**Kick-off: battery-electric crop-spraying drone**

Spray contractors and farm co-operatives are asking our dealers for a multirotor that covers small or wet fields where a tractor cannot go. They carry it on a trailer, unfold it at the field edge and fly many short trips a day. We plan 300 a year.

**What it must do**
- Carry 117 litres (117 kg) of spray liquid.
- Stay up for 4.5 minutes at full load with a fifth of the charge left, and empty the tank in that time.
- Weigh no more than 115 kg with battery and empty tank.
- Land under control with a full tank if one motor stops.
- Spread its spray outlets over at least 1.6 m across the flight direction.
- Show the remaining liquid to within 2 litres.
- Follow terrain and stop for obstacles, with bought sensors.

**Handling**
- Two people fold it without tools, to go between trailer sides 1.7 m apart.
- The motors must not start while any folding part that carries lift is unlocked.
- At least 60 mm of clearance under the body on flat ground.
- Survive a 2 g landing with a full tank.

**What it must fit**
- Our 66.6 V, 70 Ah flight battery: 290 x 250 x 370 mm, 30 kg, with carrying shoulders 318 mm across near its top. It is changed at every landing, without tools.

**Environment**
- Herbicides, fertiliser, sun, dust and rain. It is rinsed with a garden hose every evening.

**Cost**
- Production cost of 15,000 dollars without battery. Tooling has to pay back at 300 a year, so treat every large tool and every costly material as something to justify.

Processes and suppliers are open. Please come back with a layout, the load cases behind it, and an honest list of what is met and what is not.

**Design reasoning**

**What the aircraft has to hold up**

My weight estimate is 131.7 kg empty, so I size for 248.7 kg at take-off, not for the 232 kg that the brief hopes for. Loads that follow:
- Hover, each of eight rotors: 248.7 x 9.81 / 8 = 305 N at 1,680 rpm.
- Full thrust at 2,200 rpm: 305 x (2,200/1,680)² = 523 N, or 1,046 N for each arm.
- Landing at 2 g: 4,880 N on four feet.

**1. Lift that survives a dead motor: eight rotors in four coaxial pairs**

Four single rotors of the same disc loading would need 2.26 m propellers. These would overlap on front axes 2.05 m apart, and one failure would bring the aircraft down. Eight 1.6 m rotors on eight arms need a ring about 5.8 m across the blades, and twice the hinges. Pairs on four arms span about 3.9 m in width and 4.6 m on the diagonal. With one rotor dead, its arm and the opposite one can each give 1.7 units of hover thrust, and the other two arms 2.3 each, which makes the eight needed. The price is that the lower rotors work in the wash of the upper ones.

**2. Arms: aluminium, because of the cost aim**

The tubes are 60 x 2 mm 7075-T6. The worst section is where a rear stub leaves its root collar, 1.172 m from the rotor axis: 1,046 x 1.172 = 1,226 N·m over 5,114 mm³ gives 240 MPa, about half of yield. Carbon tube of the same section would save about 1.8 kg on 4.1 m of tube. I give that up for cost, and for joints that can be bonded and riveted. The rivets sit on the neutral axis, out of the most loaded fibres.

**3. A hinge whose latch does not carry the lift**

A hinge that folds downward would put the lift moment on its latch: 858 N·m at 63 mm is 13.6 kN. I stand the fold axis nearly upright instead. Two 14 mm pins can take the moment as a couple over 85 mm, 10.1 kN each, or 66 MPa in shear. They are short, so the cables pass between them.

The latch then has only yaw to resist. A gate shuts over the arm 63 mm from the pins, and an over-centre lever clamps it with 1.5 kN, set by a screw. That preload holds 95 N·m against 42 N·m from one rotor running alone. A spring catch stops the lever from opening. A proximity switch in the arm sees the shut gate and must be closed before the motors start.

**4. Direct drive, and blades that fold back**

| | Needed | Motor |
|---|---|---|
| Hover, full tank | 24 N·m | 25 N·m rated |
| Full thrust | 41 N·m | 42 N·m peak |

A geared motor would be smaller, but adds eight gearboxes in dust and spray. The outrunner drives the propeller directly. Its shaft runs in two 6004 bearings. One of them takes the 523 N of thrust, against about 5 kN of static rating.

A blade of 0.385 kg, with its centre of mass at 0.37 m, pulls about 7.5 kN at 2,200 rpm. Yoke and top plate share that, so each pivot screw is held at both ends. The blades are glass-filled nylon. Solid ones, 11 mm thick, would cool slowly and sink, so each is two bonded shells with skins of 3 to 3.7 mm over the hollow part.

**5. A frame around the battery**

Two 4 mm decks stand 106 mm apart on four beams and four arm sockets. A rear arm puts 1,342 N·m on its socket, which is 12.2 kN in each deck. Two 8 mm dowels take it at 238 MPa of bearing stress over the 3.2 mm that their chamfers leave, below the 276 MPa yield of 6061-T6. Screws in clearance holes would slip first.

The battery drops between eight coned guides onto a floating socket and hangs by its shoulders on the upper deck. Two quarter-turn latches hold it.

**6. A tank that weighs itself**

A float cannot read 2 litres in a wide tank that tilts. The tank hangs from three 200 kg load cells under a tray clamped to the legs. At 2 g the rear cell sees about 100 kg. A moulded tank of this size varies by several millimetres, so each cell has 12 mm of shims, shared between its own face and the head of its bolt.

**7. Spray kept off the aircraft**

A straight bar could give the spread with 0.49 m beyond each pivot, but the outlets would sit just behind the skids. The booms trail in a V, 22 degrees off the centre line, which puts the discs 0.59 and 1.2 m behind their pivots. They swing forward along the skids for transport. Emptying 117 litres in 4.5 minutes takes 26 L/min, so one pump feeds each side with 13.

**8. Current**

Hover at the motors' rated torque takes 8 x 25 N·m x 176 rad/s / 0.87 = 40.5 kW, and spraying 1.6 kW, so about 630 A. Copper bars of 20 x 6 mm are fed in the middle, so each half carries about 300 A, or 3.6 A/mm² beside a threaded hole. Pairs of 16 mm² leads run inside the arms to controllers clamped on the tubes, where their fins stand in the downwash. Spray hoses and boom cables share clips under the booms, with slack at each pivot.

**Making it, 300 a year**
- Decks and flat plates: laser cut, with threads and fitted holes finished afterwards.
- Beams, saddles and heat sinks: constant sections, sawn from extrusions and drilled in jigs.
- Hinge, sockets and motor parts: turned and milled, with no tooling to pay back.
- Skids: bent tube.
- Tank: rotationally moulded HDPE, 4 mm wall and 25 mm rounding on the edges of the main body. Its inserts sit in closed bosses, so no screw pierces the wetted wall.
- Nose, hood, covers, blades and atomizers: injection moulded, 2.5 mm walls for the housings, draft on the main walls.
- Bought: motor sets, bearings, controllers, pump and atomizer motors, valves, load cells, radars, lidar, camera, battery and fasteners.

**Assembly and service**
1. Bolt the tank's yoke and rear bar under the tray. Hang the complete tank and shim it.
2. Clamp on the skids, then fit lamps and boom brackets.
3. Build the frame, ream sockets and decks together, fit the dowels and lower it onto the skids.
4. Bond and rivet the stubs, collars and forks. Pin in the bonded arms and set the latches.
5. Fit controllers, motors, avionics, nose, hood and booms.
6. Fit the blades, then the battery.

Motors come off with four screws each, reached through the window of their mount, once their leads are unplugged and, on the front arms, the fairing is off. The pump's strainer comes out with its drain plug. To fold, lay the blades back, open the latches, and swing the front arms before the rear ones.

**Check against the brief**
- 117 litres: met on paper, and to be tested on moulded tanks. With a main body 30 mm shallower and a sump as much deeper, the tank would hold about 117 to the brim, with no air space. The 30 mm over 0.39 m² give 11.8 litres, and the shallower sump takes back 2.4. That makes about 126 to the brim, so 9 litres are left for air and moulding scatter, and the pump keeps its height.
- 115 kg: missed, 131.7 kg estimated. Aluminium arms and nylon blades are the trade for cost. Carbon arm tubes would save only 1.8 of the 16.7 kg too many. Blades, frame and skids weigh about 21 kg together, so lighter ones would not save all the rest. Will the buyer pay for a part of it, or accept the weight?
- 4.5 minutes: 4.66 kWh x 0.8 / 42 kW = 5.3 minutes. To be tested, as is the pumps' 26 L/min.
- One motor out: enough thrust on paper. To be tested.
- Outlet spread: met, 1.88 m against 1.6 m.
- Liquid to 2 litres: to be tested.
- Terrain and obstacles: to be tested.
- Trailer: met, about 1.45 m over the stowed rear blades against 1.7 m, by hand levers.
- Start lock: switches fitted on the four arms, function to be tested. The folding blades have no lock or switch; they straighten as they spin up. That misses the brief, and catches with sensors on 16 spinning blades would cost dearly. Will the buyer accept free blades?
- Clearance: met, 75 mm under the pump against 60 mm.
- 2 g landing: not shown. The bending of the legs and the grip of the tray's clamps have to be worked out, then drop-tested with a full tank.
- Battery fit and change: met. The guides leave 292 x 252 mm for the 290 x 250 mm pack, its 318 mm shoulders span the 298 mm opening, and two hand latches hold it.
- Chemicals, sun, dust, rain and rinsing: to be tested. The motors are open, and only their bearings are sealed, so a coating for windings and magnets has to be settled before release.
- Cost: not costed. Aluminium tube, sawn extrusions and moulded blades serve it. Nor is it shown that the moulds pay back at 300 a year. Parts, labour and every mould have to be priced against the 15,000 dollars.

Weak spots:
- The motors have only 2 to 4 % of torque in hand. A coaxial pair has to run on a thrust stand before release, as the lower motor may need more than its share. If it falls short, a larger stator is needed.
- The battery works at 9 times its capacity in hover. Its maker must confirm that current, with the heat and voltage drop over a full flight.
- The motor feeds have no fuses of their own, so a chafed lead could catch fire. That need is missed. Each needs one at the bus bar that holds full thrust through an emergency landing, yet blows before a shorted 16 mm² lead burns. Full thrust takes 41 N·m x 230 rad/s / 0.87 / 66.6 V = 163 A, and the fuse must break the 75.6 V of a full battery. The terminals stand 20 mm apart among other cables, so the type, the rating and the room for eight fuses have still to be worked out.
- Blade flutter is estimated near 2,900 rpm. Flutter and the bonded blade eye both need a spin test before the first flight.

**Open points**

The model below does not show these changes yet:
- Motor fuses: they hold up release.
- Coating for the motors' windings and magnets: to be settled before release.
- Weight and free blades: release waits for the buyer's answers.

design.py (build123d, millimetres) builds the pieces and their assembly, and ends with product, the parts list, where each made piece names the folder of its shop programs. Its other words: bodies: what moves as one, the first standing still; joins: how the copies of a body hold; joints: a tree, each at 0 in the pose drawn; stops: copies that meet at the end of a range; followers: pushed along until they touch; cables: drawn only; order: each copy with the way it comes from, and how far; show: about six seconds of the product at work; yearly: how many are made in a year; spec: the ratings, loads, sizes and flows of such a product; drives: what moves each axis; tools: tool points with their payload; balances: it walks, flies, swims or balances; tolerances: datums, sizes and fits that matter, by piece. Part 1 of 5:

FILE: design.py
"""Coaxial eight-rotor crop spraying drone with folding arms, a 117 litre tank and two trailing booms. The nose points to -y."""

import math
from functools import cache

from build123d import *


TURN = {"+Z": Rot(0, 0, 0), "-Z": Rot(180, 0, 0), "+X": Rot(0, 90, 0), "-X": Rot(0, -90, 0), "+Y": Rot(-90, 0, 0), "-Y": Rot(90, 0, 0)}
PITCH = {3: 0.5, 4: 0.7, 5: 0.8, 6: 1, 8: 1.25, 10: 1.5, 12: 1.25, 24: 1.5}  # M12 and M24 are fine
CLEAR = {3: 3.4, 4: 4.5, 5: 5.5, 6: 6.6, 8: 9}
PLAIN = 1.6  # a plain washer M6 or M8
SIDES = (1, -1)
HERE, FLIP = Location(), TURN["-Z"]
CUT, KEEP = Mode.SUBTRACT, Mode.INTERSECT


def sin(degrees):
    return math.sin(math.radians(degrees))


def cos(degrees):
    return math.cos(math.radians(degrees))


def tan(degrees):
    return math.tan(math.radians(degrees))


def seat(x, y, z, facing="+Z"):
    """A place on a face; its z points out of the material."""
    return Pos(x, y, z) * TURN[facing]


def corners(u, v):
    return [(u, v), (-u, v), (-u, -v), (u, -v)]


def each(frames, places):
    """Every place in every frame."""
    return [frame * place for frame in frames for place in places]


def lifted(seats, by):
    return each(seats, [Pos(0, 0, by)])


def behind(seats, by):
    """The seats of nuts at the far end of a grip."""
    return each(seats, [Pos(0, 0, -by) * FLIP])


def within(frame, seats):
    return each([frame.inverse()], seats)


def mirrored(half, axis=0):
    """A whole outline from its half; axis 0 turns u round, axis 1 turns v."""
    return half + [(-p[0], *p[1:]) if axis == 0 else (p[0], -p[1], *p[2:]) for p in half[::-1]]


# ---- Frame: two decks with four sockets and four beams between them
DECK_T, FRAME_H, FRAME_Z = 4, 106, 826
FRAME_TOP = FRAME_Z + FRAME_H + DECK_T
FRAME_FRONT, FRAME_REAR, FRAME_SIDE = -379, 205, 225
BAY_Y, BAY_W, BAY_L = -45, 298, 258
BEAM_W, BEAM_WEB, BEAM_LAND, BEAM_FLANGE, BEAM_LINE = 22, 3.5, 6, 7, 13
CROSS_BEAM_L, SIDE_BEAM_L, SIDE_BEAM_Y = 290, 400, -75  # the side beams carry the payload, and reach from socket to socket
CROSS_BEAM_SCREWS, SIDE_BEAM_SCREWS = (-120, 0, 120), (-185, -75, 75, 185)
BEAM_PAD_Z = 25
BEAM_PADS = [seat(x, 0, z, "-Y") for x, z in corners(60, BEAM_PAD_Z)]
BEAM_CABLE_X, BEAM_CABLE_D = 105, 24
BEAMS = [Pos(x, y, FRAME_Z + FRAME_H / 2) * Rot(0, 0, turn) for x, y, turn in ((0, FRAME_FRONT, 0), (0, FRAME_REAR, 180), (FRAME_SIDE, SIDE_BEAM_Y, 90), (-FRAME_SIDE, SIDE_BEAM_Y, -90))]
CROSS_BEAM_TOPS, SIDE_BEAM_TOPS = ([seat(x, BEAM_LINE, FRAME_H / 2) for x in screws] for screws in (CROSS_BEAM_SCREWS, SIDE_BEAM_SCREWS))
BEAM_TOPS = each(BEAMS[:2], CROSS_BEAM_TOPS) + each(BEAMS[2:], SIDE_BEAM_TOPS)
BEAM_BOTTOMS = behind(each(BEAMS[:2], CROSS_BEAM_TOPS), FRAME_H)

# ---- Arms: front left, front right, rear left, rear right
ARM_SWEEP, DIHEDRAL, CANT, ROOT_Z = 43, 2.5, 2.5, 874
FRONT_ROOT, REAR_ROOT = (264, -351), (230, 206)
FRONT_PIN, REAR_PIN, FRONT_ARM, REAR_ARM = 260, 420, 780, 820
FRONT_FOLD, REAR_FOLD = 135, 131  # the rear arms fold last, and clip onto the front ones
FOLDS = (1, -1, -1, 1)  # the front arms fold aft, the rear ones forward
TUBE_D, TUBE_WALL, TUBE_SEAT, TUBE_STOP = 60, 2, 60.4, 50  # the seats leave 0.2 of epoxy round drawn tube
RIVET_D, RIVET_HOLE, RIVET_SPOT, RIVET_BULB, RIVET_SEAT = 4.8, 4.9, 10, 7, 33.5  # two blind rivets clock each bonded joint, on the tube's neutral axis
RIVET_GRIP = RIVET_SEAT - math.sqrt((TUBE_D / 2 - TUBE_WALL) ** 2 - (RIVET_BULB / 2) ** 2)


def rivet_seats(x, reach=RIVET_SEAT):
    return [seat(x, reach, 0, "+Y"), seat(x, -reach, 0, "-Y")]


SOCKETS = [Pos(s * x, y, ROOT_Z) * Rot(0, 0, 90 - s * (90 - sweep)) for (x, y), sweep in ((FRONT_ROOT, -ARM_SWEEP), (REAR_ROOT, ARM_SWEEP)) for s in SIDES]
RISE = Rot(0, -DIHEDRAL, 0)
ROOTS = each(SOCKETS, [RISE])
PINS = [root * Pos(x, 0, 0) for root, x in zip(ROOTS, (FRONT_PIN, FRONT_PIN, REAR_PIN, REAR_PIN))]
TIPS = [pin * Pos(x, 0, 0) for pin, x in zip(PINS, (FRONT_ARM, FRONT_ARM, REAR_ARM, REAR_ARM))]
LEAN = Rot(0, -CANT, 0)
PODS = each(TIPS, [LEAN])
SOCKET_W, SOCKET_L, SOCKET_BORE = 84, 72, 66
SOCKET_TOPS = [seat(x, s * 18, FRAME_Z + FRAME_H - ROOT_Z) for x in (-28, -58) for s in SIDES]
SOCKET_BOTTOMS = behind(SOCKET_TOPS, FRAME_H)
SOCKET_PINS = [seat(-43, s * 18, FRAME_Z + FRAME_H - ROOT_Z) for s in SIDES]  # two dowels in each deck take the arm's moment
SOCKET_DOWELS, SOCKET_DOWEL, RUN_ON = SOCKET_PINS + behind(SOCKET_PINS, FRAME_H), (8, 16), 0.6
SOCKET_NECK, SOCKET_LEDGES = 25, (24, -27)
COLLAR_T, COLLAR_H, COLLAR_L, COLLAR_RIVET_X = 8, 96, 68, 53
COLLAR_SEATS = [seat(0, y, z, "+X") for y, z in corners(31, 37)]
WHIP_SEAT = seat(53, 0, -SOCKET_W / 2, "-Z")
COLLAR_BLANK = [(31, 0), (60, 0), (60, COLLAR_T), (42, COLLAR_T), (42, COLLAR_L - 10), (36, COLLAR_L), (31, COLLAR_L), (TUBE_SEAT / 2, COLLAR_L - 1), (TUBE_SEAT / 2, 1)]

# ---- Arm hinge, about its pin
FORK_START, FORK_END, FORK_SEAT, FORK_HALF, FORK_GAP, FORK_BACK, FORK_SIDE, FORK_BORE = -185, 77, -101, 50, 37, -42, 36, 56
SLEEVE_D, SLEEVE_PLAY, SLEEVE_EAR, SLEEVE_NOSE, SLEEVE_SEAT, SLEEVE_END = 68, 0.15, 24, 18, 28, 115
FORK_STOP, FORK_MOUTH = -(SLEEVE_D / 2 - FORK_SIDE * cos(FRONT_FOLD)) / sin(FRONT_FOLD), 47
FORK_RIVET_X, SLEEVE_RIVET_X, CHEEK_POCKET, BACK_RECESS = -173, 99, 9, 2.5
FORK_BLANK = [(31, FORK_START), (34, FORK_START), (35, FORK_START + 1), (35, -159), (56, -83), (56, 37), (63, 44), (63, FORK_END - 2), (61, FORK_END), (SLEEVE_D / 2 + 1, FORK_END), (SLEEVE_D / 2 + 0.02, FORK_END - 1), (SLEEVE_D / 2 + 0.02, FORK_MOUTH - 4),
              (FORK_BORE / 2, FORK_MOUTH - 4), (FORK_BORE / 2, FORK_SEAT), (TUBE_SEAT / 2, FORK_SEAT), (TUBE_SEAT / 2, FORK_START + 1)]
SLEEVE_BLANK = [(23, -SLEEVE_NOSE - 1), (40, -SLEEVE_NOSE - 1), (40, 31), (SLEEVE_D / 2 - 0.02, 37), (SLEEVE_D / 2 - 0.02, SLEEVE_END - 2), (32, SLEEVE_END), (31, SLEEVE_END), (TUBE_SEAT / 2, SLEEVE_END - 1), (TUBE_SEAT / 2, SLEEVE_SEAT), (23, SLEEVE_SEAT)]
PIN_D, PIN_L, PIN_HEAD, BUSH_D, BUSH_L, BUSH_FLANGE = 14, 30, 3, 16, 12, 1
BUSH_FACE = FORK_GAP - BUSH_FLANGE
SLEEVE_HALF = BUSH_FACE - SLEEVE_PLAY  # the sleeve floats between the bushes' flanges, and the saddle centres it
PIN_GRIP, PIN_CLIP = FORK_HALF + 0.1 - SLEEVE_EAR, (12, 23, 1.3)  # DIN 6799: groove, outside, thickness
PIN_GROOVE = (PIN_CLIP[0], -PIN_GRIP - PIN_CLIP[2] - 0.05, -PIN_GRIP)  # diameter, from, to
PIN_PROFILE = [(0, -PIN_L), (PIN_D / 2 - 0.8, -PIN_L), (PIN_D / 2 - 0.02, 0.8 - PIN_L), (PIN_D / 2 - 0.02, 0), (13, 0), (13, 2), (12, PIN_HEAD), (0, PIN_HEAD)]
LATCH_X, LATCH_Y, LATCH_Z, LATCH_EYE, SLOT_W, SLOT_FLOOR = 63, -9, 51, 9, 16.2, 41
GATE_T, GATE_OPEN, NIB_Y, NIB_R, LEVER_T, LEVER_W, LEVER_OPEN = 16, 110, 15, 5, 16, 30, 100
NIB_Z = LATCH_Z + 1.5  # the hook goes 3.6 degrees past centre, so the gate's pull shuts the lever
HEEL_ARM, HEEL_R, LATCH_PIN, LATCH_PIN_L, LATCH_HEAD_D, LEVER_STEP = 11, 3, 8, 20, 13.5, 9
DRAW_SCREW, DRAW_PROUD, DRAW_WELL = (10, 16), 1.5, 12  # the hook's face is a set screw, turned in until the gate clamps the sleeve with 1.5 kN
DRAW_AT = seat(0, NIB_Y + NIB_R + DRAW_SCREW[1], LATCH_Z, "+Y")
CATCH_M, CATCH_L, CATCH_PIN, CATCH_OUT, CATCH_STROKE, CATCH_COLLAR = 8, 12, 5, 7, 6, 5  # an indexing plunger in the lever snaps under the gate's tab
CATCH_AT, TAB_Z = seat(0, 58, 28, "+Y"), 30.7
SWITCH_D, SWITCH_L, SWITCH_AT = 8, 18, seat(LATCH_X, SLEEVE_D / 2 - 0.3, 0, "+Y")  # it faces the gate, which stays there only when the arm is home and the lever hooked
LATCH_HEAD_X = LATCH_X - SLOT_W / 2 + LATCH_PIN_L
LATCH_SCREW = (LATCH_PIN, LATCH_PIN_L, 6, 11, 13, 5.5)  # shoulder, its length, thread, its length, head, its height
HEEL_STOP = math.degrees(math.asin((LATCH_Z - SLOT_FLOOR - HEEL_R) / HEEL_ARM))
KNUCKLES = [pin * Rot(90 - 90 * fold, 0, 0) for pin, fold in zip(PINS, FOLDS)]
LATCHES = [pin * Pos(LATCH_X, 0, 0) * Rot(0, 0, 90 - 90 * fold) for pin, fold in zip(PINS, FOLDS)]

# ---- Motor pod, about the rotor axis at the height of the tube
MOUNT_W, MOUNT_H, MOUNT_BOSS, MOUNT_PLINTH, MOUNT_END, MOUNT_SEAT, MOUNT_RIVET_X = 88, 136, 70, -54, -104, -42, -86
MOUNT_WINDOW, MOUNT_PLINTH_W, MOUNT_PLINTH_H = (70, 94), 76, 80
SPIGOT_D, SPIGOT_L, SPIGOT_PLAY = 68, 20, 0.12
MOUNT_RING = (MOUNT_H - MOUNT_WINDOW[1]) / 2
MOTOR_SEATS = [seat(x, y, -MOUNT_RING, "-Z") for x, y in corners(17, 37)]  # four screws from the window draw each motor's base onto the mount
MOTOR_FACES = [seat(0, 0, MOUNT_H / 2), seat(0, 0, -MOUNT_H / 2, "-Z")]
END_SEATS = [seat(MOUNT_W / 2, 0, s * 25, "+X") for s in SIDES]
FAIRING_SEATS = [seat(MOUNT_W / 2, y, z, "+X") for y, z in corners(18, 38)]
GUARD_D, GUARD_HALF, GUARD_REACH, GUARD_BEND, GUARD_GRIP = 5, 42, 24, 10, 10
GUARD_HOLE = 5.5  # the epoxy takes up the scatter of the bent bow
GUARDS = [seat(-38.5, s * MOUNT_W / 2, 0, facing) for s, facing in zip(SIDES, ("+Y", "-Y"))]
GUARD_SEATS = each(GUARDS, [Pos(0, s * GUARD_HALF, 0) for s in SIDES])
MOTORS = each(PODS, MOTOR_FACES)
FAIRING_R, FAIRING_H, FAIRING_BACK, FAIRING_RECESS = 68, 132, -8, 54
CLIP_T, CLIP_REACH, CLIP_RISE, CLIP_WELL, CRADLE_D, CRADLE_MOUTH = 20, 118.5, 15.2, 6, 60.4, 59

# ---- Motor, from the mount's face
BEARING_BORE, BEARING_D, BEARING_W, BEARING_RING = 20, 42, 12, 27  # 6004-2RS, with C3 clearance because both rings are pressed
POST_D, POST_TOP, STATOR_Z, STATOR_H, STATOR_D, SLOTS = 56, 56, 20, 34, 128, 36
BASE_T, BASE_VENTS, BASE_VENT_R, BASE_VENT_D, BASE_NOTCH = 5, 18, 56, 14, 6
BASE_RELIEF = (48, 16, 40)  # diameter, from, to
BASE_LAND_D, BASE_LAND_T = 94, 10  # takes the threads of the base screws
END_CAP_D, END_CAP_W, END_CAP_PRESS = 47, 7, 0.3  # a standard end cover shuts the spigot of each lower motor, which opens upward
BEARING_Z, BEARING_SEAT = (0, POST_TOP - BEARING_W), BEARING_D - 0.02  # N7
BASE_PROFILE = [(24, -SPIGOT_L), (33, -SPIGOT_L), ((SPIGOT_D - SPIGOT_PLAY) / 2, -SPIGOT_L + 1), ((SPIGOT_D - SPIGOT_PLAY) / 2, 0), (67, 0), (68, 1), (68, BASE_T), (BASE_LAND_D / 2, BASE_T), (BASE_LAND_D / 2, BASE_LAND_T), (30, BASE_LAND_T), (30, STATOR_Z), (POST_D / 2 - 0.02, STATOR_Z), (POST_D / 2 - 0.02, POST_TOP - 1), (27, POST_TOP),
                (21.5, POST_TOP), (BEARING_SEAT / 2, POST_TOP - 0.5), (BEARING_SEAT / 2, BEARING_Z[1]), (19, BEARING_Z[1]), (19, BEARING_W), (BEARING_SEAT / 2, BEARING_W), (BEARING_SEAT / 2, 0), (END_CAP_D / 2, -2.5), (END_CAP_D / 2, -SPIGOT_L + 0.5)]
CAN_D, CAN_SEAT, CAN_Z, CAN_TOP, MOTOR_H, BELL_D, BELL_UNDERSIDE = 142, 136, 12, 70, 82, 156, 64
BELL_PROFILE = [(10.5, POST_TOP), (BEARING_RING / 2, POST_TOP), (BEARING_RING / 2, BELL_UNDERSIDE), (67.5, BELL_UNDERSIDE), (CAN_SEAT / 2 - 0.02, BELL_UNDERSIDE + 0.5), (CAN_SEAT / 2 - 0.02, CAN_TOP), (CAN_D / 2, CAN_TOP), (CAN_D / 2, 73), (BELL_D / 2, 80), (BELL_D / 2, MOTOR_H),
                (10.5, MOTOR_H), (BEARING_BORE / 2, MOTOR_H - 0.5), (BEARING_BORE / 2, POST_TOP + 0.5)]
BELL_SPOKES, BELL_SPOKE_W, BELL_HUB, BELL_RIM = 6, 7, 28, 65
PILOT_D, SHAFT_PRESS, SHAFT_BORE = 26, 0.04, 11
SHAFT_GROOVE = (19, -1.3, 0)  # DIN 471 for a shaft of 20
SHAFT_PROFILE = [(0, -5), (9, -5), (BEARING_BORE / 2, -4), (BEARING_BORE / 2, POST_TOP + 1), ((BEARING_BORE + SHAFT_PRESS) / 2, POST_TOP + 2), ((BEARING_BORE + SHAFT_PRESS) / 2, MOTOR_H), (PILOT_D / 2 - 0.03, MOTOR_H), (PILOT_D / 2 - 0.03, MOTOR_H + 3.5), (12.4, MOTOR_H + 4), (0, MOTOR_H + 4)]

# ---- Propeller
PROP_D, PIVOT_R, PIVOT_D, YOKE_T, WASHER_T, EYE_T, EYE_R, PLATE_T, CONING = 1600, 45, 12, 14, 2.5, 14.3, 21, 4, 58
BLADE_SPRING = (13, 24, 1.7)
PIVOT_SINK, PIVOT_BOSS = 5, (22, 7)  # each screw's shoulder is fitted in the yoke and in the top plate, which ties the two blades' pull
PIVOT_POSITION = 0.05  # so that any top plate goes on any yoke
BLADE_SHOULDER = PIVOT_SINK + 2 * WASHER_T + EYE_T + PLATE_T + BLADE_SPRING[2]
YOKE_SEATS = [seat(x, y, 0) for x, y in corners(15, 15)]
YOKE_SCREW_Z, YOKE_BORE, STOP_Y, STOP_D, NECK_W = 7, 11, 25, 10, 38
PIVOTS = [Rot(0, 0, turn) * Pos(PIVOT_R, 0, 0) for turn in (0, 180)]
PLATE_Z = YOKE_T + 2 * WASHER_T + EYE_T
BLADE_FOLD = math.floor(10 * (180 - math.degrees(math.atan2(STOP_Y, PIVOT_R) + math.asin((NECK_W + STOP_D) / 2 / math.hypot(STOP_Y, PIVOT_R))))) / 10
BLADE_L, BLADE_STOW, STOW_SPLAY = PROP_D / 2 - PIVOT_R, 91, (-5.5, 9)  # stowed, the front blades point a little inboard and the rear ones outboard
BLADE_NECK, BLADE_BELLY, BLADE_CHORD, TIP_CHORD, BLADE_PITCH, BLADE_T, TIP_T, BLADE_STATIONS = 50, 135, 122, 44, 28, 11, 4, 40
BLADE_X = [BLADE_NECK + (BLADE_L - BLADE_NECK) * (1 - cos(180 * k / BLADE_STATIONS)) / 2 for k in range(BLADE_STATIONS + 1)]  # closer toward neck and tip
BLADE_SKIN, ROOT_SKIN, BLADE_RIB, EYE_HUB, EYE_POCKET, EYE_RIBS, BLADE_BOND = 3, 3.7, 2.6, 9.3, 17.8, 5, 0.1  # two bonded shells
HOLLOW_STATIONS, HOLLOW_SPANS = 20, ((0.085, 0.915), (0.05, 0.6), (0.1, 0.46))  # shares of the chord at the neck, the belly and the hollow's end
REBATE = ((120, -46), (722, -21.5))  # the lower shell ends in a rebate here, so the thin trailing edge and the tip are of one piece
ROTOR_ANGLES = (333, -300, 318, -280, 198, -136, 64, -67)
SPINS = (-1, 1, 1, -1, 1, -1, -1, 1)  # 1 is anticlockwise from above
ROTORS = [motor * Rot(0, 0, angle) for motor, angle in zip(MOTORS, ROTOR_ANGLES)]
YOKES = lifted(ROTORS, MOTOR_H)
BLADES = [yoke * pivot * Pos(0, 0, YOKE_T + WASHER_T + EYE_T / 2) * Rot(180 * (m % 2), 0, 0) for m, yoke in enumerate(YOKES) for pivot in PIVOTS]

# ---- Speed controllers, one on each side of the tube
ESC_X, SINK_L, SINK_HALF, SINK_TOP, SINK_FOOT, SINK_BOLT_Y = -202, 130, 49, 36, 8, 39
SINK_SEATS = [seat(s * 58, SINK_BOLT_Y, SINK_FOOT) for s in (-1, 1)]
SINK_FINS, SINK_FIN_T, MODULE_L = (14, 20, 26), 1.5, 100  # the fins stand upright in the downwash; the module leaves the clamp screws free
SINK_SECTION = mirrored([(45, 1), (45, SINK_FOOT), (32, SINK_FOOT), (29, 15), (29, 33), (43, 33), (43, 31), (SINK_HALF, 31), (SINK_HALF, 44), (43, 44), (43, SINK_TOP)])
ESC_RIM, ESC_SCREW_Z, ESC_TOP, ESC_IN, ESC_OUT, SHELL = 31, 39.5, 80, -90, 80, 2.5
ESC_FACETS = [((0, 0, ESC_TOP), 0, 90), ((0, SINK_HALF + SHELL + 0.2, ESC_SCREW_Z), 90, 1.5), ((0, 50, 72), 90, 45), ((ESC_IN, 0, ESC_RIM), 180, 3), ((ESC_IN + 1, 0, 52), 180, 45), ((ESC_OUT, 0, ESC_RIM), 0, 3), ((34, 0, ESC_TOP), 0, 68), ((0, 0, 0), 0, -90)]
ESC_COVER_SEATS = [seat(0, SINK_HALF, ESC_SCREW_Z, "+Y"), seat(0, -SINK_HALF, ESC_SCREW_Z, "-Y")]
LIGHT_AT = Pos(ESC_IN + 1, 0, 52) * Rot(0, -45, 0) * Pos(18, 0, 0)
ESCS = each(TIPS, [Pos(ESC_X, 0, 0) * TURN[side] for side in ("+Y", "-Y")])

# ---- Nose and hood, from the middle of the seam at the frame's front. A facet is a point, and the azimuth and elevation in which it faces
NOSE_AT = Pos(0, FRAME_FRONT - 1, FRAME_TOP)
NOSE_HALF, NOSE_L, NOSE_ROUND, CHIN_DEPTH, HOOD_BACK = 222, 164, 6, 197, 146
NOSE_PLAN = [((0, -NOSE_L, 0), -90), ((58, -NOSE_L, 0), -72), ((92, -153, 0), -46), ((202, -46, 0), -24)]
NOSE_FACETS = [*((at, azimuth, lean) for (at, azimuth), lean in zip(NOSE_PLAN, (-2, -3, -4, -4))), ((0, -161, -94), -90, -33), ((0, -145, -119), -90, -42), ((88, -147, -117), -52, -43), ((218, 0, -113), -8, -42), ((0, -104, -163), -90, -87), ((0, 0, 40), 0, 90), ((0, 40, 0), 90, 0)]
CHIN_FACETS = [((0, -100, -162), -90, -71), ((92, -40, -165), -12, -50), ((0, 0, -CHIN_DEPTH), -90, -87), ((0, 0, -150), 0, 90), ((0, 40, 0), 90, 0)]
CHEEK_FACETS = [((199, -38, -110), -55, -4), ((NOSE_HALF, 0, 0), -4, -2), ((0, -50, 0), -90, 0), ((0, -44, -24), -90, 52), ((0, -44, -104), -90, -60), ((0, 40, 0), 90, 0)]  # a rib down each side
LIDAR_Z, LIDAR_W, LIDAR_H, LIDAR_LIP = -49, 104, 86, 1.2
VENTS = [[(106, -7, 8), (158, -7, 2), (151, -26, 10), (112, -26, 8), (97, -42, 1), (97, -22, 10)],
         [(97, -49, 2), (153, -49, 2), (146, -68, 10), (116, -68, 2), (116, -89, 2), (156, -89, 2), (148, -108, 10), (97, -108, 2)]]
CAMERA_WINDOW = [(23, -124, 6), (-23, -124, 6), (-23, -158, 6), (23, -158, 6)]
FILTER_T = 3
FILTERS = [Pos(s * 92, -153, 0) * Rot(0, 0, s * 44) * Rot(94, 0, 0) * Pos(s * 49, -57, -SHELL - FILTER_T) for s in SIDES]
CAMERA_AT = Pos(0, -145, -119) * Rot(132, 0, 0) * Pos(0, -29, -SHELL)
CHIN_AT = Pos(0, -100, -162) * Rot(161, 0, 0) * Pos(0, -56, 0)
SENSOR_PLATE_Y, SENSOR_PLATE_T, NOSE_SPACER, SENSOR_HOLE_D, CAMERA_LEAD_Z = -58, 4, 55, 22, -118
SENSOR_PLATE = mirrored([(177, -8, 5), (177, -70, 5), (118, -140, 5)])
NOSE_SEATS = [seat(s * x, SENSOR_PLATE_Y, z, "-Y") for x, z in ((169, -36), (112, -130)) for s in SIDES]
HOOD_SHOULDER, HOOD_TOP, MAST_Y, MAST_Z, ANTENNA_X, ANTENNA_Z, HOOD_SPACER = 60, 100, 54, 124, 174, 79, 45
HOOD_FACETS = [((92, -151, 0), -46, 52), (*NOSE_PLAN[3], 30), ((0, -120, 0), -90, 40), ((NOSE_HALF, 0, 0), 0, 4), ((NOSE_HALF - 3, 0, 34), 0, 45), ((0, HOOD_BACK, 0), 90, 6), ((0, 0, HOOD_SHOULDER), 0, 90), ((0, 0, -30), 0, -90)]
HUMP_FACETS = [*((at, azimuth, slope) for (at, azimuth), slope in zip(NOSE_PLAN, (50, 47, 36))), ((199, -45, 0), -24, 22), ((116, 0, HOOD_TOP), 0, 45), ((0, 124, HOOD_TOP), 90, 10), ((0, 0, HOOD_TOP), 0, 90), ((0, 0, -20), 0, -90)]
HOOD_SEATS = [seat(s * x, y, HOOD_SPACER) for x, y in ((88, 34), (150, 124)) for s in SIDES]
RADAR_SEATS = [Pos(0, MAST_Y, MAST_Z) * Rot(0, 0, turn) * Pos(36, 0, 0) for turn in (90, 210, 330)]
RADOME_D, RADOME_H, RADAR_BASE = 104, 124, 16

# ---- Landing gear: each loop lies in a plane that leans inward
SKID_D, SKID_WALL, LOOP_LEAN, LOOP_H, HUMP_H = 35, 2, 13.7, 774, 80
SKID_BEND = 78
TRACK = 2 * (FRAME_SIDE - BEAM_LINE + LOOP_H * sin(LOOP_LEAN))
FRONT_FOOT, FRONT_TOP, REAR_FOOT, REAR_TOP = -520, -301, 505, 200
LOOP = [(SIDE_BEAM_Y - 22, LOOP_H), (FRONT_TOP, LOOP_H), (FRONT_FOOT, 0), (-295, 0), (-174, HUMP_H), (65, HUMP_H), (180, 0), (REAR_FOOT, 0), (REAR_TOP, LOOP_H), (SIDE_BEAM_Y + 22, LOOP_H)]
LOOPS = [Pos(s * TRACK / 2, 0, SKID_D / 2) * Rot(0, -s * LOOP_LEAN, 0) for s in SIDES]
LOOP_TOP = SKID_D / 2 + LOOP_H * cos(LOOP_LEAN)
FRONT_RAKE, REAR_RAKE = (math.degrees(math.atan2(top - foot, LOOP_H)) for foot, top in ((FRONT_FOOT, FRONT_TOP), (REAR_FOOT, REAR_TOP)))


def on_leg(foot, rake, height):
    """A place on a leg's centre line in the loop's frame, with z up the leg."""
    return Pos(0, foot + height * tan(rake), height) * Rot(-rake, 0, 0)


SADDLE_W = 40
SADDLES = [Pos(s * (FRAME_SIDE - BEAM_LINE), SIDE_BEAM_Y, LOOP_TOP) * Rot(0, 0, 90 - 90 * s) for s in SIDES]
SADDLE_TOP = FRAME_Z - DECK_T - LOOP_TOP
SKID_BOLTS = (-160, -45, 45, 160)
SKID_SPACER, YOKE_SPACER = (8.4, 12, 32), (6.4, 10, 23)  # bore, outside, length: they keep the bolts from crushing the tubes
SPACER_PROUD = SKID_SPACER[2] - SKID_D / 2 - math.sqrt((SKID_D / 2 - SKID_WALL) ** 2 - (SKID_SPACER[1] / 2) ** 2)
LEG_CLAMPS = [loop * on_leg(foot, rake, 645) * Rot(0, 0, 90 - 90 * s) for loop, s in zip(LOOPS, SIDES) for foot, rake in ((FRONT_FOOT, FRONT_RAKE), (REAR_FOOT, REAR_RAKE))]  # x points outward
CLAMP_ROD, CLAMP_REACH, CLAMP_THREAD, LEG_SADDLE_T, LEG_SADDLE_L = 6, 36, 16, 4, 28  # U-bolts hold the tray, so the legs have no hole where they bend most
CLAMP_HALF, LEG_SADDLE_BACK = (SKID_D + CLAMP_ROD) / 2, SKID_D / 2 + LEG_SADDLE_T
CLAMP_SEATS = [seat(-LEG_SADDLE_BACK, s * CLAMP_HALF, 0, "-X") for s in SIDES]
LAMP_AT = on_leg(FRONT_FOOT, FRONT_RAKE, 416)
LAMP_BOLT = LAMP_AT * seat(0, SKID_D / 2, 0, "+Y")
TRAY_Z, TRAY_T, TRAY_R, TRAY_FRONT, TRAY_REAR, TRAY_WALL, TRAY_LIP, TRAY_LIP_W = 611, 4, 5, -370.5, 300.5, 40, 37, 430  # the tank hangs from the tray's floor
TRAY_HALF = TRACK / 2 - (TRAY_Z - SKID_D / 2) * tan(LOOP_LEAN) - LEG_SADDLE_BACK / cos(LOOP_LEAN)
TRAY_FLAT = TRAY_HALF - (TRAY_R + TRAY_T) * tan((90 + LOOP_LEAN) / 2)
TRAY_WINDOWS = [(0, -296, 370, 96), (0, 195, 360, 140), (0, BAY_Y, 320, 280)]  # centre and size; the battery hangs clear in the last
TRAY_LIP_Y = TRAY_FRONT - TRAY_R - TRAY_T
PLUG_CLIP_AT, PLUG_OFFSET, PLUG_PITCH, PLUG_RISE, PLUG_STANDOFF = seat(204, TRAY_LIP_Y, TRAY_Z + 22, "-Y"), 24, 32, 30, 24
FUSE_AT, FUSE_SIZE = seat(168, TRAY_LIP_Y, TRAY_Z + 36, "-Y"), (22, 56, 18)
YOKE_Y, YOKE_BOX, YOKE_WALL, YOKE_POST, YOKE_HOLE = -224, 25, 2, 140, 126
YOKE_BOLT_X, REAR_BAR_Y, REAR_BAR_L = 200, TRAY_REAR - YOKE_BOX / 2, 446
YOKE_BOLTS = [seat(s * YOKE_BOLT_X, y, TRAY_Z + TRAY_T) for y in (YOKE_Y, REAR_BAR_Y) for s in SIDES]

# ---- Tank, from the middle of its top
TANK_AT = Pos(0, -34, 576)
TANK_HALF, TANK_L, TANK_WAIST, TANK_FLOOR, SUMP_FLOOR, TANK_WALL, TANK_ROUND = 356, 592, -260, -362, -381, 4, 25
TANK_SEAM, SEAM_W, SEAM_H = -118, 3, 0.3
TANK_FACETS = [((0, 0, 0), 0, 90), ((0, -TANK_L / 2, 0), -90, 0), ((0, TANK_L / 2, 0), 90, 0), ((TANK_HALF, 0, 0), 0, 0), ((TANK_HALF, -228, 0), -45, 0), ((TANK_HALF, 184, 0), 45, 0), ((0, -TANK_L / 2, TANK_WAIST), -90, -50),
               ((TANK_HALF, 0, TANK_WAIST), 0, -45), ((0, TANK_L / 2, -254), 90, -58), ((TANK_HALF, -228, TANK_WAIST), -45, -42), ((TANK_HALF, 184, -245), 45, -48), ((0, 0, TANK_FLOOR), 0, -90)]
SUMP_FACETS = [((0, 0, SUMP_FLOOR), 0, -90), ((116, 0, SUMP_FLOOR), 0, -45), ((0, -122, SUMP_FLOOR), -90, -45), ((0, 70, SUMP_FLOOR), 90, -45), ((0, 0, TANK_FLOOR + 80), 0, 90)]
RIDGES, RIDGE_R, RIDGE_ENDS = [seat(x, 0, -54, "+Y") * Rot(0, 0, 90) for x in (-180, -60, 60, 180)], 60, (-170, 260)  # stiffen the top
FILLER_AT, FILLER_D, FILLER_H, FILLER_PITCH, FILLER_THREAD, FILLER_BORE = Pos(284, 14, 0), 80, 52, 3, 13, 60
OUTLET_AT, OUTLET_D, OUTLET_H, OUTLET_BORE = seat(0, -74, SUMP_FLOOR, "-Z"), 62, 36, 25
OUTLET_SEAL, SEAL_BORE, SEAL_GROOVE, SEAL_Z = (33, 3), 38, (33.2, 4), 21  # a radial O-ring on the spigot, squeezed by a fifth whatever the tank's height
CAP_GASKET, CAP_RECESS, CAP_TOP, VENT_D = (64, 74, 3), 2, 6, 14  # the gasket's bore, outside and thickness
WING_T, WING_H, WING_START = 12, 20, 12
CAP_PROFILE = [(0, CAP_RECESS), (CAP_GASKET[1] / 2, CAP_RECESS), (CAP_GASKET[1] / 2, 0), (FILLER_D / 2, 0), (FILLER_D / 2, -17), (FILLER_D / 2 + 1, -18), (45, -18), (45, CAP_TOP - 2), (43, CAP_TOP), (43, CAP_TOP + WING_H - 3), (40, CAP_TOP + WING_H), (0, CAP_TOP + WING_H)]
INSERT_D, INSERT_FLANGE, INSERT_L, INSERT_THREAD = 10, 1.5, 14.5, 13  # blind inserts in closed bosses
POCKET_L, POCKET_ROUND = INSERT_L + 1.5, 4
TANK_CLEAR, TANK_SCREW_L = 9, 12  # wide holes under flanged heads take up the scatter of inserts that lie far apart
SENSOR_CLEAR = 7.5  # the holes of load cells and level sensor, whose inserts lie close together
CELL_T, CELL_SCREWS, CELL_ENDS = 12, (-52, -82, -112), (-122, 11)  # load cell, from its bolt
CELL_SHIM, CHANNEL_HALF = 6, 16  # each cell lies in a channel as deep as its pack of shims, which takes up the tank's scatter of 6 each way; spare shims go under the bolt's head, so its grip stays the same
YOKE_HALF = TANK_HALF + INSERT_FLANGE + CELL_T + YOKE_BOX / 2
CELL_TURNS = (90, -90, 180)
CELL_X, CELL_Y = (reach - CELL_SHIM + INSERT_FLANGE for reach in (TANK_HALF, TANK_AT.position.Y + TANK_L / 2))
CELLS = [Pos(*spot) * Rot(0, 0, turn) * TURN["-Y"] for spot, turn in zip(((CELL_X, YOKE_Y, TRAY_Z - YOKE_HOLE), (-CELL_X, YOKE_Y, TRAY_Z - YOKE_HOLE), (0, CELL_Y, TRAY_Z - YOKE_BOX / 2)), CELL_TURNS)]
CELL_SEATS = each(CELLS, [Pos(0, y, 0) for y in CELL_SCREWS])
CABLE_BAR_AT = TANK_AT * Pos(0, -TANK_L / 2, TANK_WAIST) * Rot(140, 0, 0) * Pos(0, -128, INSERT_FLANGE)
CABLE_BAR_L, CABLE_BAR_T, CABLE_BAR_SEATS = 244, 4, [Pos(s * 110, 0, 0) for s in SIDES]
LEVEL_AT, LEVEL_SIZE = TANK_AT * seat(TANK_HALF + INSERT_FLANGE, 159, -209, "+X"), (44, 26, 12)

# ---- Spray controller box on the tank's front
BOX_AT = TANK_AT * seat(0, -TANK_L / 2 - INSERT_FLANGE, -161, "-Y")
BOX_W, BOX_H, BOX_D, BOX_EAR, BOX_PLATE_T = 330, 200, 66, 186, 4
GASKET_T, GASKET_GAP, GASKET_W, EAR_WASHER = 3, 2, 9, 0.8  # foam, squeezed by a third
BOX_RIM, BREATHER_AT, BREATHER_D = BOX_PLATE_T + GASKET_GAP, Pos(-30, -52, BOX_D + 2 - SHELL), 16
ENTRY_HALF, ENTRY_H, ENTRY_LEVEL = 23, 22, 10
ENTRY_NOTCH = mirrored([(ENTRY_HALF, 0), (ENTRY_HALF - 2, ENTRY_H, 5)])
ENTRIES = {name: (Rot(0, 0, turn) * seat(0, -reach / 2, 0, "-Y"), holes) for name, turn, reach, holes in (  # place and diameter of each cable
    ("Left entry", 90, BOX_W, ((13, 8), (2, 5), (-12, 4))), ("Right entry", -90, BOX_W, ((-12, 4), (2, 4))), ("Lower entry", 0, BOX_H, ((13, 8), (0, 10))))}
BOX_FACETS = [((0, 0, BOX_D), 0, 90), ((BOX_W / 2, 0, 0), 0, 3), ((0, BOX_H / 2, 0), 90, 3), ((0, -BOX_H / 2, 0), -90, 3), ((0, -72, BOX_D), -90, 48), ((0, 90, BOX_D), 90, 45), ((152, 0, BOX_D), 0, 45), ((BOX_W / 2, 88, 0), 45, 3), ((BOX_W / 2, -84, 0), -45, 3), ((0, 0, -30), 0, -90)]
BOX_TANK_SEATS = [Pos(s * 125, y, 0) for y in (-30, 70) for s in SIDES]
BOX_EAR_SEATS = [Pos(x, y, BOX_PLATE_T) for x, y in corners(176, 68)]
EAR_CLEAR = 4.8  # ISO 273 coarse, for the shrinkage of the cover
STRIP_Y, STRIP_W, STRIP_H, STRIP_D = -119, 236, 34, 34
STRIP_SEATS = [Pos(s * 108, STRIP_Y, BOX_PLATE_T) for s in SIDES]
BOARD_T, BOARD_SPACER, BOARD_HOLE = 1.6, 10, 3.2
SPRAY_BOARD, SPRAY_HOLES = (150, 90), corners(70, 40)
SPRAY_SOCKETS = {"hub": (67, 4), "lamp in": (67, -12), "lamp out": (-67, 12), "lamp dimmer": (-67, -2), "strip": (0, -35)}
HUB_BOARD, HUB_HOLES, HUB_SUPPLY, HUB_RESIN = (100, 76), corners(45, 33), (42, -5), 4  # the board is potted, so deep on both sides
HUB_ARM_SOCKETS = [[(x, y) for y in (31, 21, 11)] for x in (-30, -9, 12, 33)]
HUB_SOCKETS = {"radar": (-30, -19), "flight controller": (-17, -19), "radio": (-4, -19), "rear radar": (12, -19), "spray board": (30, -19), "lidar": (-30, -30), "camera": (-14, -30), "ground radar": (2, -30), "lamps": (36, -30)}

# ---- Twin pump, from the middle of its axis
PUMP_AT = Pos(0, -28, 137)
PUMP_HALF, PUMP_SQUARE, PUMP_FRONT, PUMP_STEP, PUMP_KEEL, CHAMBER_D, CHAMBER_L, EYE_D, SUCTION_Z = 45, 80, -116, 9, -62, 60, 18, 30, -21
PUMP_SEAL, MOTOR_SEAL = (65, 2.5), (52, 2)  # O-rings: bore, cord
PUMP_ENDS = [Rot(0, 0, turn) * Pos(PUMP_HALF, 0, 0) * Rot(0, 0, 90) * Rot(90, 0, 0) for turn in (0, 180)]  # z points outward, y up
PUMP_SEATS = [Pos(x, y, 0) for x, y in corners(31, 31)]
PUMP_MOTOR_SEATS = [Rot(0, 0, turn) * Pos(21, 0, 0) for turn in (90, 210, 330)]
PUMP_PLATE_T, PUMP_PLATE_R, PUMP_FOOT_L, PUMP_FOOT_W, PUMP_MOTOR_D, PUMP_MOTOR_L = 3, 3, 52, 100, 62, 118
PUMP_FOOT = TANK_AT.position.Z + SUMP_FLOOR - INSERT_FLANGE - PUMP_AT.position.Z
PUMP_FOOT_SEATS = [seat(s * 40, PUMP_FOOT, 38, "-Y") for s in SIDES]
PUMP_INLET, INLET_DEPTH = Pos(0, (TANK_AT * OUTLET_AT).position.Y - PUMP_AT.position.Y, PUMP_STEP), 16
PUMP_OUTLETS = [seat(s * 34, PUMP_SQUARE / 2, s * 19, "+Y") for s in SIDES]  # each on a tangent to its impeller
DRAIN_AT, DRAIN_THREAD, STRAINER_L = seat(0, PUMP_FRONT, SUCTION_Z, "-Y"), 24, 58
PUMPS = each([PUMP_AT], PUMP_ENDS)

# ---- Booms: x runs outward from the pivot
BOOM_PIVOT, BOOM_SWEEP, BOOM_RISE, BOOM_FOLD, BOOM_D, BOOM_WALL, BOOM_SEAT = (450, 625, 294), 22, 3.5, 150, 25, 1.5, 25.3  # folded, they lie forward along the skids
BOOMS = [Pos(s * BOOM_PIVOT[0], *BOOM_PIVOT[1:]) * Rot(0, 0, 90 - s * BOOM_SWEEP) * Rot(0, -BOOM_RISE, 0) for s in SIDES]
KNUCKLE_HALF, KNUCKLE_H, KNUCKLE_L, KNUCKLE_SEAT, CLEVIS_H, BOOM_PIN, DETENT_R = 28, 48, 74, 21, 76, 8, 18
KNUCKLE_SIDE, KNUCKLE_RIVET_X = 18, 62
KNUCKLE_RIVETS = rivet_seats(KNUCKLE_RIVET_X, RIVET_GRIP + math.sqrt((BOOM_D / 2 - BOOM_WALL) ** 2 - (RIVET_BULB / 2) ** 2))
DETENT, DETENT_D, DETENT_GAP = (10, 19, 6, 1.62, 2), 5, 0.3  # a spring plunger: thread, length, ball, how far it stands out, travel
KNUCKLE_RELIEF, BOOM_WASHER, BOOM_SPRING = 22, (8.4, 24, 2), (8.2, 20, 1.15)  # the pivot's bolt draws the ears onto the knuckle's rim with 1400 N
BRACKET_RISE, BRACKET_END, BRACKET_WEB, BRACKET_SEAT, BRACKET_BORE, KNUCKLE_PLAY = 256, -290, (6, 11), 14, 14, 0.05
BRACKET_SPOT = (LOOPS[0] * on_leg(REAR_FOOT, REAR_RAKE, BRACKET_RISE)).position
BRACKET_TILT = math.degrees(math.atan(-tan(REAR_RAKE) / cos(LOOP_LEAN)))
BRACKETS = [Pos(s * BRACKET_SPOT.X, BRACKET_SPOT.Y, BRACKET_SPOT.Z) * Rot(BRACKET_TILT, 0, 0) for s in SIDES]
BRACKET_H, BRACKET_CAP, BRACKET_GAP, CROSS_Y, CROSS_END, CROSS_BOLT_X, CROSS_GRIP, CROSS_SEAT = 104, 44, 0.5, -19, -40, -68, 36, 25.1
BRACKET_SCREWS = [(35, -32), (21, 32), (-22, -32), (-36, 30)]
CROSS_AT = Pos(0, BRACKET_SPOT.Y, BRACKET_SPOT.Z) * Rot(BRACKET_TILT, 0, 0) * Pos(0, CROSS_Y, 0)
HOSE_CLIPS, HOSE_EYE, HOSE_D, BRANCH_D = (236, 400, 666, 952), 26, 14, 10  # the hoses' bores are 10 and 7
TEE_AT, TEE_HALF, UNION_L = Pos(HOSE_CLIPS[1] - 75, 0, -HOSE_EYE - 2.5), 8.5, 14
INNER_X, OUTER_X, DROP, LINK_DROP, INLET_X, GRIP_X = 628, 1300, 130, 46, -145, -95
ATOMIZERS = each(BOOMS, [Pos(INNER_X, 0, -DROP - LINK_DROP), Pos(OUTER_X, 0, -DROP)])
LINK_AT, LINK_T, LINK_BORE, LINK_SLIT, LINK_EAR = Pos(INNER_X + INLET_X - 1, 0, 0), 34, 15, 2, 12

# ---- Atomizer, from the middle of its disc's underside
KNEE_HALF, KNEE_TOP, NECK_R, SKIRT_R, SKIRT_Z = 30, 162, 27, 39, 14
KNEE_FACETS = [((0, KNEE_HALF, 0), 90, 0), ((INLET_X, 0, 0), 177, 0), ((0, 0, KNEE_TOP), 90, 87), ((-84, 0, KNEE_TOP), 6, 62), ((20, 0, 106), 3, 12), ((0, 0, 52), 90, -87), ((-38, 0, 52), 171, -70),
               ((0, KNEE_HALF, 148), 90, 45), ((-90, KNEE_HALF, 149), 64, 38), ((-35, KNEE_HALF, 62), 109, -42), ((6, KNEE_HALF, 90), 50, 8)]
KNEE_SCREWS = [(-120, 150), (-120, 106), (-12, 100), (-44, 72)]
CROSS_SCREW_X, CROSS_SCREW_HOLE, CROSS_SCREW_FLOORS = -118, 3.6, (15.2, 23)  # a fifth screw goes through the tube
GRIP_RELIEF = 0.25  # each half stands back round the tube, so that the screws squeeze it
SPINNER_D, SPINNER_Z, SPINNER_L, SPINDLE_D, SPINDLE_FLAT, DISC_D, DISC_HUB, DISC_RIBS = 38, 24, 52, 5, 3, 58, 10, 24
SPINNER_RIBS, SPINNER_WAIST, SPINNER_FLATS, RIB_T = (40, 68), 34, 30, 2.4
VALVE_AT, VALVE_SIZE = Pos(-66, 0, 104), (42, 30, 26)
VALVE_INLET = Pos(-20, 0, 11) * Rot(0, 240, 0)
HOSE_PORT = Pos(-106, 0, 77) * Rot(0, 200, 0)

BATTERY_AT, BATTERY_W, BATTERY_L, BATTERY_H, BATTERY_RIB = Pos(0, BAY_Y, 613.5), 290, 250, 370, 28
SHOULDER_W, SHOULDER_L, SHOULDER_T, PLUG_FLOAT = 318, 170, 12, 1.5  # the pack hangs on the upper deck, which also carries its latches; its plug floats
GUIDE_D, GUIDE_PLAY, GUIDE_CONE, GUIDE_L = 20, 1, 25, FRAME_H + DECK_T + 29
GUIDES = [Pos(x, BAY_Y + y, FRAME_Z) for x, y in corners((BATTERY_W + GUIDE_D) / 2 + GUIDE_PLAY, 104) + corners(126, (BATTERY_L + GUIDE_D) / 2 + GUIDE_PLAY)]
GUIDE_PROFILE = [(0, 0), (GUIDE_D / 2, 0), (GUIDE_D / 2, GUIDE_L - GUIDE_CONE), (1, GUIDE_L), (0, GUIDE_L)]
BUTTON_X, BUTTON_NOSE, BUTTON_HUB, BUTTON_TAIL, BUTTON_W, BUTTON_T, BUTTON_OPEN = 178, 31, 17, 22, 24, LATCH_PIN_L - 0.2, 90
BUTTON_DETENT, CLICK_D, CLICK_R = (8, 16, 4.5, 1.5, 1.5), 3.5, 14  # a spring plunger clicks into the deck at both ends of the quarter turn
BUTTON_PLUNGER_AT, BUTTON_STOP, BUTTON_STOP_R = seat(CLICK_R, 0, 0.67, "-Z"), (5, 12), 12
BUTTONS = [Pos(s * BUTTON_X, BAY_Y, FRAME_TOP) * Rot(0, 0, 90 - 90 * s) for s in SIDES]
OUTLET_BLOCK_AT, OUTLET_BLOCK = Pos(0, -204, FRAME_Z), (110, 50, 60)
OUTLET_BLOCK_SEATS = [OUTLET_BLOCK_AT * seat(s * 40, 0, 0, "-Z") for s in SIDES]
BUS_L, BUS_W, BUS_T, BUS_LUGS, BUS_BOLTS = 240, 20, 6, (-105, -85, -65, -45, 45, 65, 85, 105), (-18, 18)
TERMINAL, BUS_SCREW = (16, 14, BUS_T), (13, 7, 14)  # insulated head's diameter and height, length of the M6 thread
BUSES = [OUTLET_BLOCK_AT * seat(0, -OUTLET_BLOCK[1] / 2, z, "-Y") for z in (47, 14)]
DECK_UNITS = {"Flight controller": (Pos(0, -290, FRAME_TOP), (84, 70, 30)), "Power converter": (Pos(100, -290, FRAME_TOP) * Rot(0, 0, 90), (56, 40, 22)), "Radio": (Pos(152, -305, FRAME_TOP) * Rot(0, 0, 90), (56, 44, 18))}
HUB_AT = Pos(-146, -304, FRAME_TOP)
HUB_HOLE, SUPPLY_HOLE, DECK_CABLE_D = (-80, -254), (64, -254), 30
PAYLOAD_HOLE, PAYLOAD_HOLE_D = (130, -320), 42


def unit_seats(length):
    """The two screws in the ears of a cased unit."""
    return [Pos(s * (length / 2 + 6), 0, 0) for s in SIDES]


DECK_UNIT_SEATS = [at * place for at, size in DECK_UNITS.values() for place in unit_seats(size[0])]
HUB_SEATS = [HUB_AT * Pos(x, y, 0) for x, y in HUB_HOLES]
FUSE_SEATS, LEVEL_SEATS = each([FUSE_AT], unit_seats(FUSE_SIZE[0])), each([LEVEL_AT], unit_seats(LEVEL_SIZE[0]))


# ---- Features

def outline(points):
    """A flat face through corners (u, v), or (u, v, radius) where they are rounded."""
    with BuildSketch() as sketch:
        Polygon(*(p[:2] for p in points), align=None)
        for u, v, radius in (p for p in points if len(p) == 3):
            fillet(sketch.vertices().sort_by_distance((u, v, 0))[0], radius)
    return sketch.sketch


def oblong(width, height, radius=0, u=0, v=0):
    return [(u + a, v + b, radius) if radius else (u + a, v + b) for a, b in corners(width / 2, height / 2)]

def slab(plane, points, start, end, mode=Mode.ADD, draft=0):
    """An outline on a plane, extruded from start to end along the plane's normal."""
    face = outline(points).face()
    face = face if (face.normal_at().Z > 0) == (end > start) else -face
    extrude(plane.offset(start) * face, amount=abs(end - start), taper=draft, mode=mode)


def spun(profile, at=HERE, mode=Mode.ADD):
    """A profile of (radius, z), revolved about the z axis of a place."""
    revolve(at * Plane.XZ.location * outline(profile), Axis(at.position, Plane(at).z_dir), mode=mode)


def peg(places, d, z0, z1, mode=Mode.ADD):
    with Locations(*lifted(places, (z0 + z1) / 2)):
        Cylinder(d / 2, abs(z1 - z0), mode=mode)


def block(places, size, z0=0, mode=Mode.ADD):
    with Locations(*lifted(places, z0 + size[2] / 2)):
        Box(*size, mode=mode)


def drill(seats, d, depth):
    peg(seats, d, -depth, 0, CUT)


def tap(seats, m, depth):
    """A blind thread, with its core hole three pitches deeper."""
    drill(seats, m, depth)
    drill(seats, m - PITCH[m], depth + 3 * PITCH[m])


def rivet_holes(seats):
    """Spot-faced holes for blind rivets."""
    peg(seats, RIVET_SPOT, 0, 12, CUT)
    drill(seats, RIVET_HOLE, RIVET_GRIP)


def bore(at, d, depth, lead=1):
    """A seat with a lead-in chamfer."""
    spun([(0, -depth), (d / 2, -depth), (d / 2, -lead), (d / 2 + lead, 0), (0, 0)], at, CUT)


def groove(d, z0, z1):
    spun([(d / 2, z0), (d, z0), (d, z1), (d / 2, z1)], mode=CUT)


def taper(at, d0, z0, z1, draft, mode=Mode.ADD):
    """A moulded pin or boss that narrows from z0 toward z1."""
    spun([(0, z0), (d0 / 2, z0), (d0 / 2 - abs(z1 - z0) * tan(draft), z1), (0, z1)], at, mode)


def faceted(facets, radius, wall=0, mirror_by=(-1, 1)):
    """A body bounded by flat facets and their mirror images, with rounded edges; with a wall, the room inside it."""
    core = Solid.make_box(1200, 1200, 1200, Plane((-600, -600, -600)))
    for (x, y, z), azimuth, elevation in facets:
        for sx, sy in ((1, 1), mirror_by):
            normal = Vector(sx * cos(elevation) * cos(azimuth), sy * cos(elevation) * sin(azimuth), sin(elevation))
            core = core.split(Plane(Vector(sx * x, sy * y, z) - normal * radius, z_dir=normal), Keep.BOTTOM)
    return core.offset_3d([], radius - wall)


def keep_above(plane):
    split(bisect_by=plane, keep=Keep.TOP)


SIDE_VIEW, END_VIEW, ALONG_X = Plane.XZ, Plane.YZ, TURN["+X"]  # the side view's normal is -y


# ---- Frame

def deck_blank():
    front, rear = ([(socket * Pos(-4, s * SOCKET_W / 2, 0)).position for s in (-1, 1)] for socket in (SOCKETS[0], SOCKETS[2]))
    edge = [(front[0].X, FRAME_FRONT, 4), (front[1].X, front[1].Y, 4), (FRAME_SIDE, -257, 30), (FRAME_SIDE, 130, 30), (rear[0].X, rear[0].Y, 4), (rear[1].X, rear[1].Y, 4), (168, FRAME_REAR, 20)]
    slab(Plane.XY, mirrored(edge), 0, DECK_T)
    slab(Plane.XY, oblong(BAY_W, BAY_L, 12, v=BAY_Y), 0, DECK_T, CUT)
    slab(Plane.XY, oblong(280, 64, 16, v=142), 0, DECK_T, CUT)
    deck_holes(each(SOCKETS, SOCKET_TOPS), CLEAR[6])
    deck_holes(each(SOCKETS, SOCKET_PINS), SOCKET_DOWEL[0])
    deck_holes(BEAM_TOPS, CLEAR[5])


def deck_holes(seats, d):
    drill([Pos(at.position.X, at.position.Y, DECK_T) for at in seats], d, DECK_T)


def make_lower_deck():
    with BuildPart() as deck:
        deck_blank()
        slab(Plane.XY, oblong(270, 90, 20, -45, -302), 0, DECK_T, CUT)
        for s in SIDES:
            for y in (-130, 20):
                slab(Plane.XY, oblong(28, 130, 13, s * 184, y), 0, DECK_T, CUT)
        deck_holes(OUTLET_BLOCK_SEATS + GUIDES, CLEAR[5])
        deck_holes([Pos(*PAYLOAD_HOLE, 0)], PAYLOAD_HOLE_D)
    return deck.part


def make_upper_deck():
    with BuildPart() as deck:
        deck_blank()
        slab(Plane.XY, oblong(OUTLET_BLOCK[0] + 4, 80, 5, v=-191), 0, DECK_T, CUT)  # lets the battery's plug down
        deck_holes([Pos(x, y, 0) for x, y in (HUB_HOLE, SUPPLY_HOLE)], DECK_CABLE_D)
        deck_holes(DECK_UNIT_SEATS + each([NOSE_AT], HOOD_SEATS), 4)
        deck_holes(HUB_SEATS, 3)
        deck_holes(GUIDES, GUIDE_D + 0.4)
        deck_holes(BUTTONS, CLEAR[6])
        deck_holes(each(BUTTONS, [Rot(0, 0, turn) * BUTTON_PLUNGER_AT for turn in (0, BUTTON_OPEN)]), CLICK_D)
        with BuildSketch() as slots:  # their ends stop the battery's latches
            with BuildLine(mode=Mode.PRIVATE):
                swing = CenterArc((0, 0), BUTTON_STOP_R, 180, BUTTON_OPEN)
            with Locations(*lifted(BUTTONS, -FRAME_TOP)):
                SlotArc(swing, BUTTON_STOP[0] + 0.2)
        extrude(slots.sketch, DECK_T, dir=(0, 0, 1), mode=CUT)
    return deck.part


BEAM_SECTION = mirrored([(0, FRAME_H / 2), (BEAM_W, FRAME_H / 2), (BEAM_W, FRAME_H / 2 - BEAM_FLANGE), (BEAM_WEB, FRAME_H / 2 - BEAM_FLANGE, 3),
                         (BEAM_WEB, BEAM_PAD_Z + 8), (BEAM_LAND, BEAM_PAD_Z + 5), (BEAM_LAND, BEAM_PAD_Z - 5), (BEAM_WEB, BEAM_PAD_Z - 8)], 1)


def beam_blank(length, tops):
    slab(END_VIEW, BEAM_SECTION, -length / 2, length / 2)
    drill(tops + behind(tops, FRAME_H), 5, BEAM_FLANGE)


def make_cross_beam():
    with BuildPart() as beam:
        beam_blank(CROSS_BEAM_L, CROSS_BEAM_TOPS)
        drill(BEAM_PADS, 5, BEAM_LAND)
        drill([seat(s * BEAM_CABLE_X, 0, 0, "-Y") for s in SIDES], BEAM_CABLE_D, BEAM_WEB)
    return beam.part


def make_side_beam():
    with BuildPart() as beam:
        beam_blank(SIDE_BEAM_L, SIDE_BEAM_TOPS)
    return beam.part


def make_arm_socket():
    with BuildPart() as socket:
        plan = mirrored([(3, SOCKET_W / 2), (-21, SOCKET_W / 2, 2), (-33, 35, 11), (-SOCKET_L, 35, 8)], 1)
        slab(Plane.XY, plan, FRAME_Z - ROOT_Z, FRAME_Z + FRAME_H - ROOT_Z)
        for s in SIDES:
            for ledge in SOCKET_LEDGES:
                slab(Plane.XY, [(-21, s * 50), (-21, s * SOCKET_NECK, 10.5), (-80, s * SOCKET_NECK), (-80, s * 50)], ledge, 3 * ledge, CUT)
        block([RISE * ALONG_X], (200, 200, 20), mode=CUT)
        bore(RISE * ALONG_X, TUBE_SEAT, SOCKET_BORE)
        drill([RISE * ALONG_X], TUBE_STOP, SOCKET_L + 3)
        tap(each([RISE], COLLAR_SEATS), 6, 14)
        tap(SOCKET_TOPS + SOCKET_BOTTOMS, 6, 11)
        drill(SOCKET_DOWELS, SOCKET_DOWEL[0], SOCKET_DOWEL[1] - DECK_T)
        drill(SOCKET_DOWELS, SOCKET_DOWEL[0] - 0.3, SOCKET_DOWEL[1] - DECK_T + RUN_ON)
    return socket.part


# ---- Arms

def make_root_collar():
    with BuildPart() as collar:
        spun(COLLAR_BLANK, ALONG_X)
        slab(END_VIEW, oblong(SOCKET_W + 1, COLLAR_H, 12), 0, COLLAR_L, KEEP)
        slab(SIDE_VIEW, oblong(34, 36, 7, u=29), -60, 60, CUT)
        rivet_holes(rivet_seats(COLLAR_RIVET_X))
        drill(lifted(COLLAR_SEATS, COLLAR_T), CLEAR[6], COLLAR_T)
        drill([WHIP_SEAT], 6, 14)
    return collar.part


def tube(d, wall, start, end, *holes):
    """A tube along x. Its holes lie along y, on the neutral axis: place, diameter, and one wall or two."""
    with BuildPart() as piece:
        peg([ALONG_X], d, start, end)
        peg([ALONG_X], d - 2 * wall, start, end, CUT)
        for x, size, walls in holes:
            drill([seat(x, d / 2, 0, "+Y")], size, walls * d / 2)
    return piece.part


def stub(length):
    return tube(TUBE_D, TUBE_WALL, -SOCKET_BORE, length + FORK_SEAT, (COLLAR_RIVET_X, RIVET_HOLE, 2), (length + FORK_RIVET_X, RIVET_HOLE, 2))


def arm_tube(length):
    return tube(TUBE_D, TUBE_WALL, SLEEVE_SEAT, length + MOUNT_SEAT, (LATCH_X, SWITCH_D + 1, 1), (SLEEVE_RIVET_X, RIVET_HOLE, 2), (length + MOUNT_RIVET_X, RIVET_HOLE, 2))


def make_front_stub():
    return stub(FRONT_PIN)


def make_rear_stub():
    return stub(REAR_PIN)


def make_front_tube():
    return arm_tube(FRONT_ARM)


def make_rear_tube():
    return arm_tube(REAR_ARM)
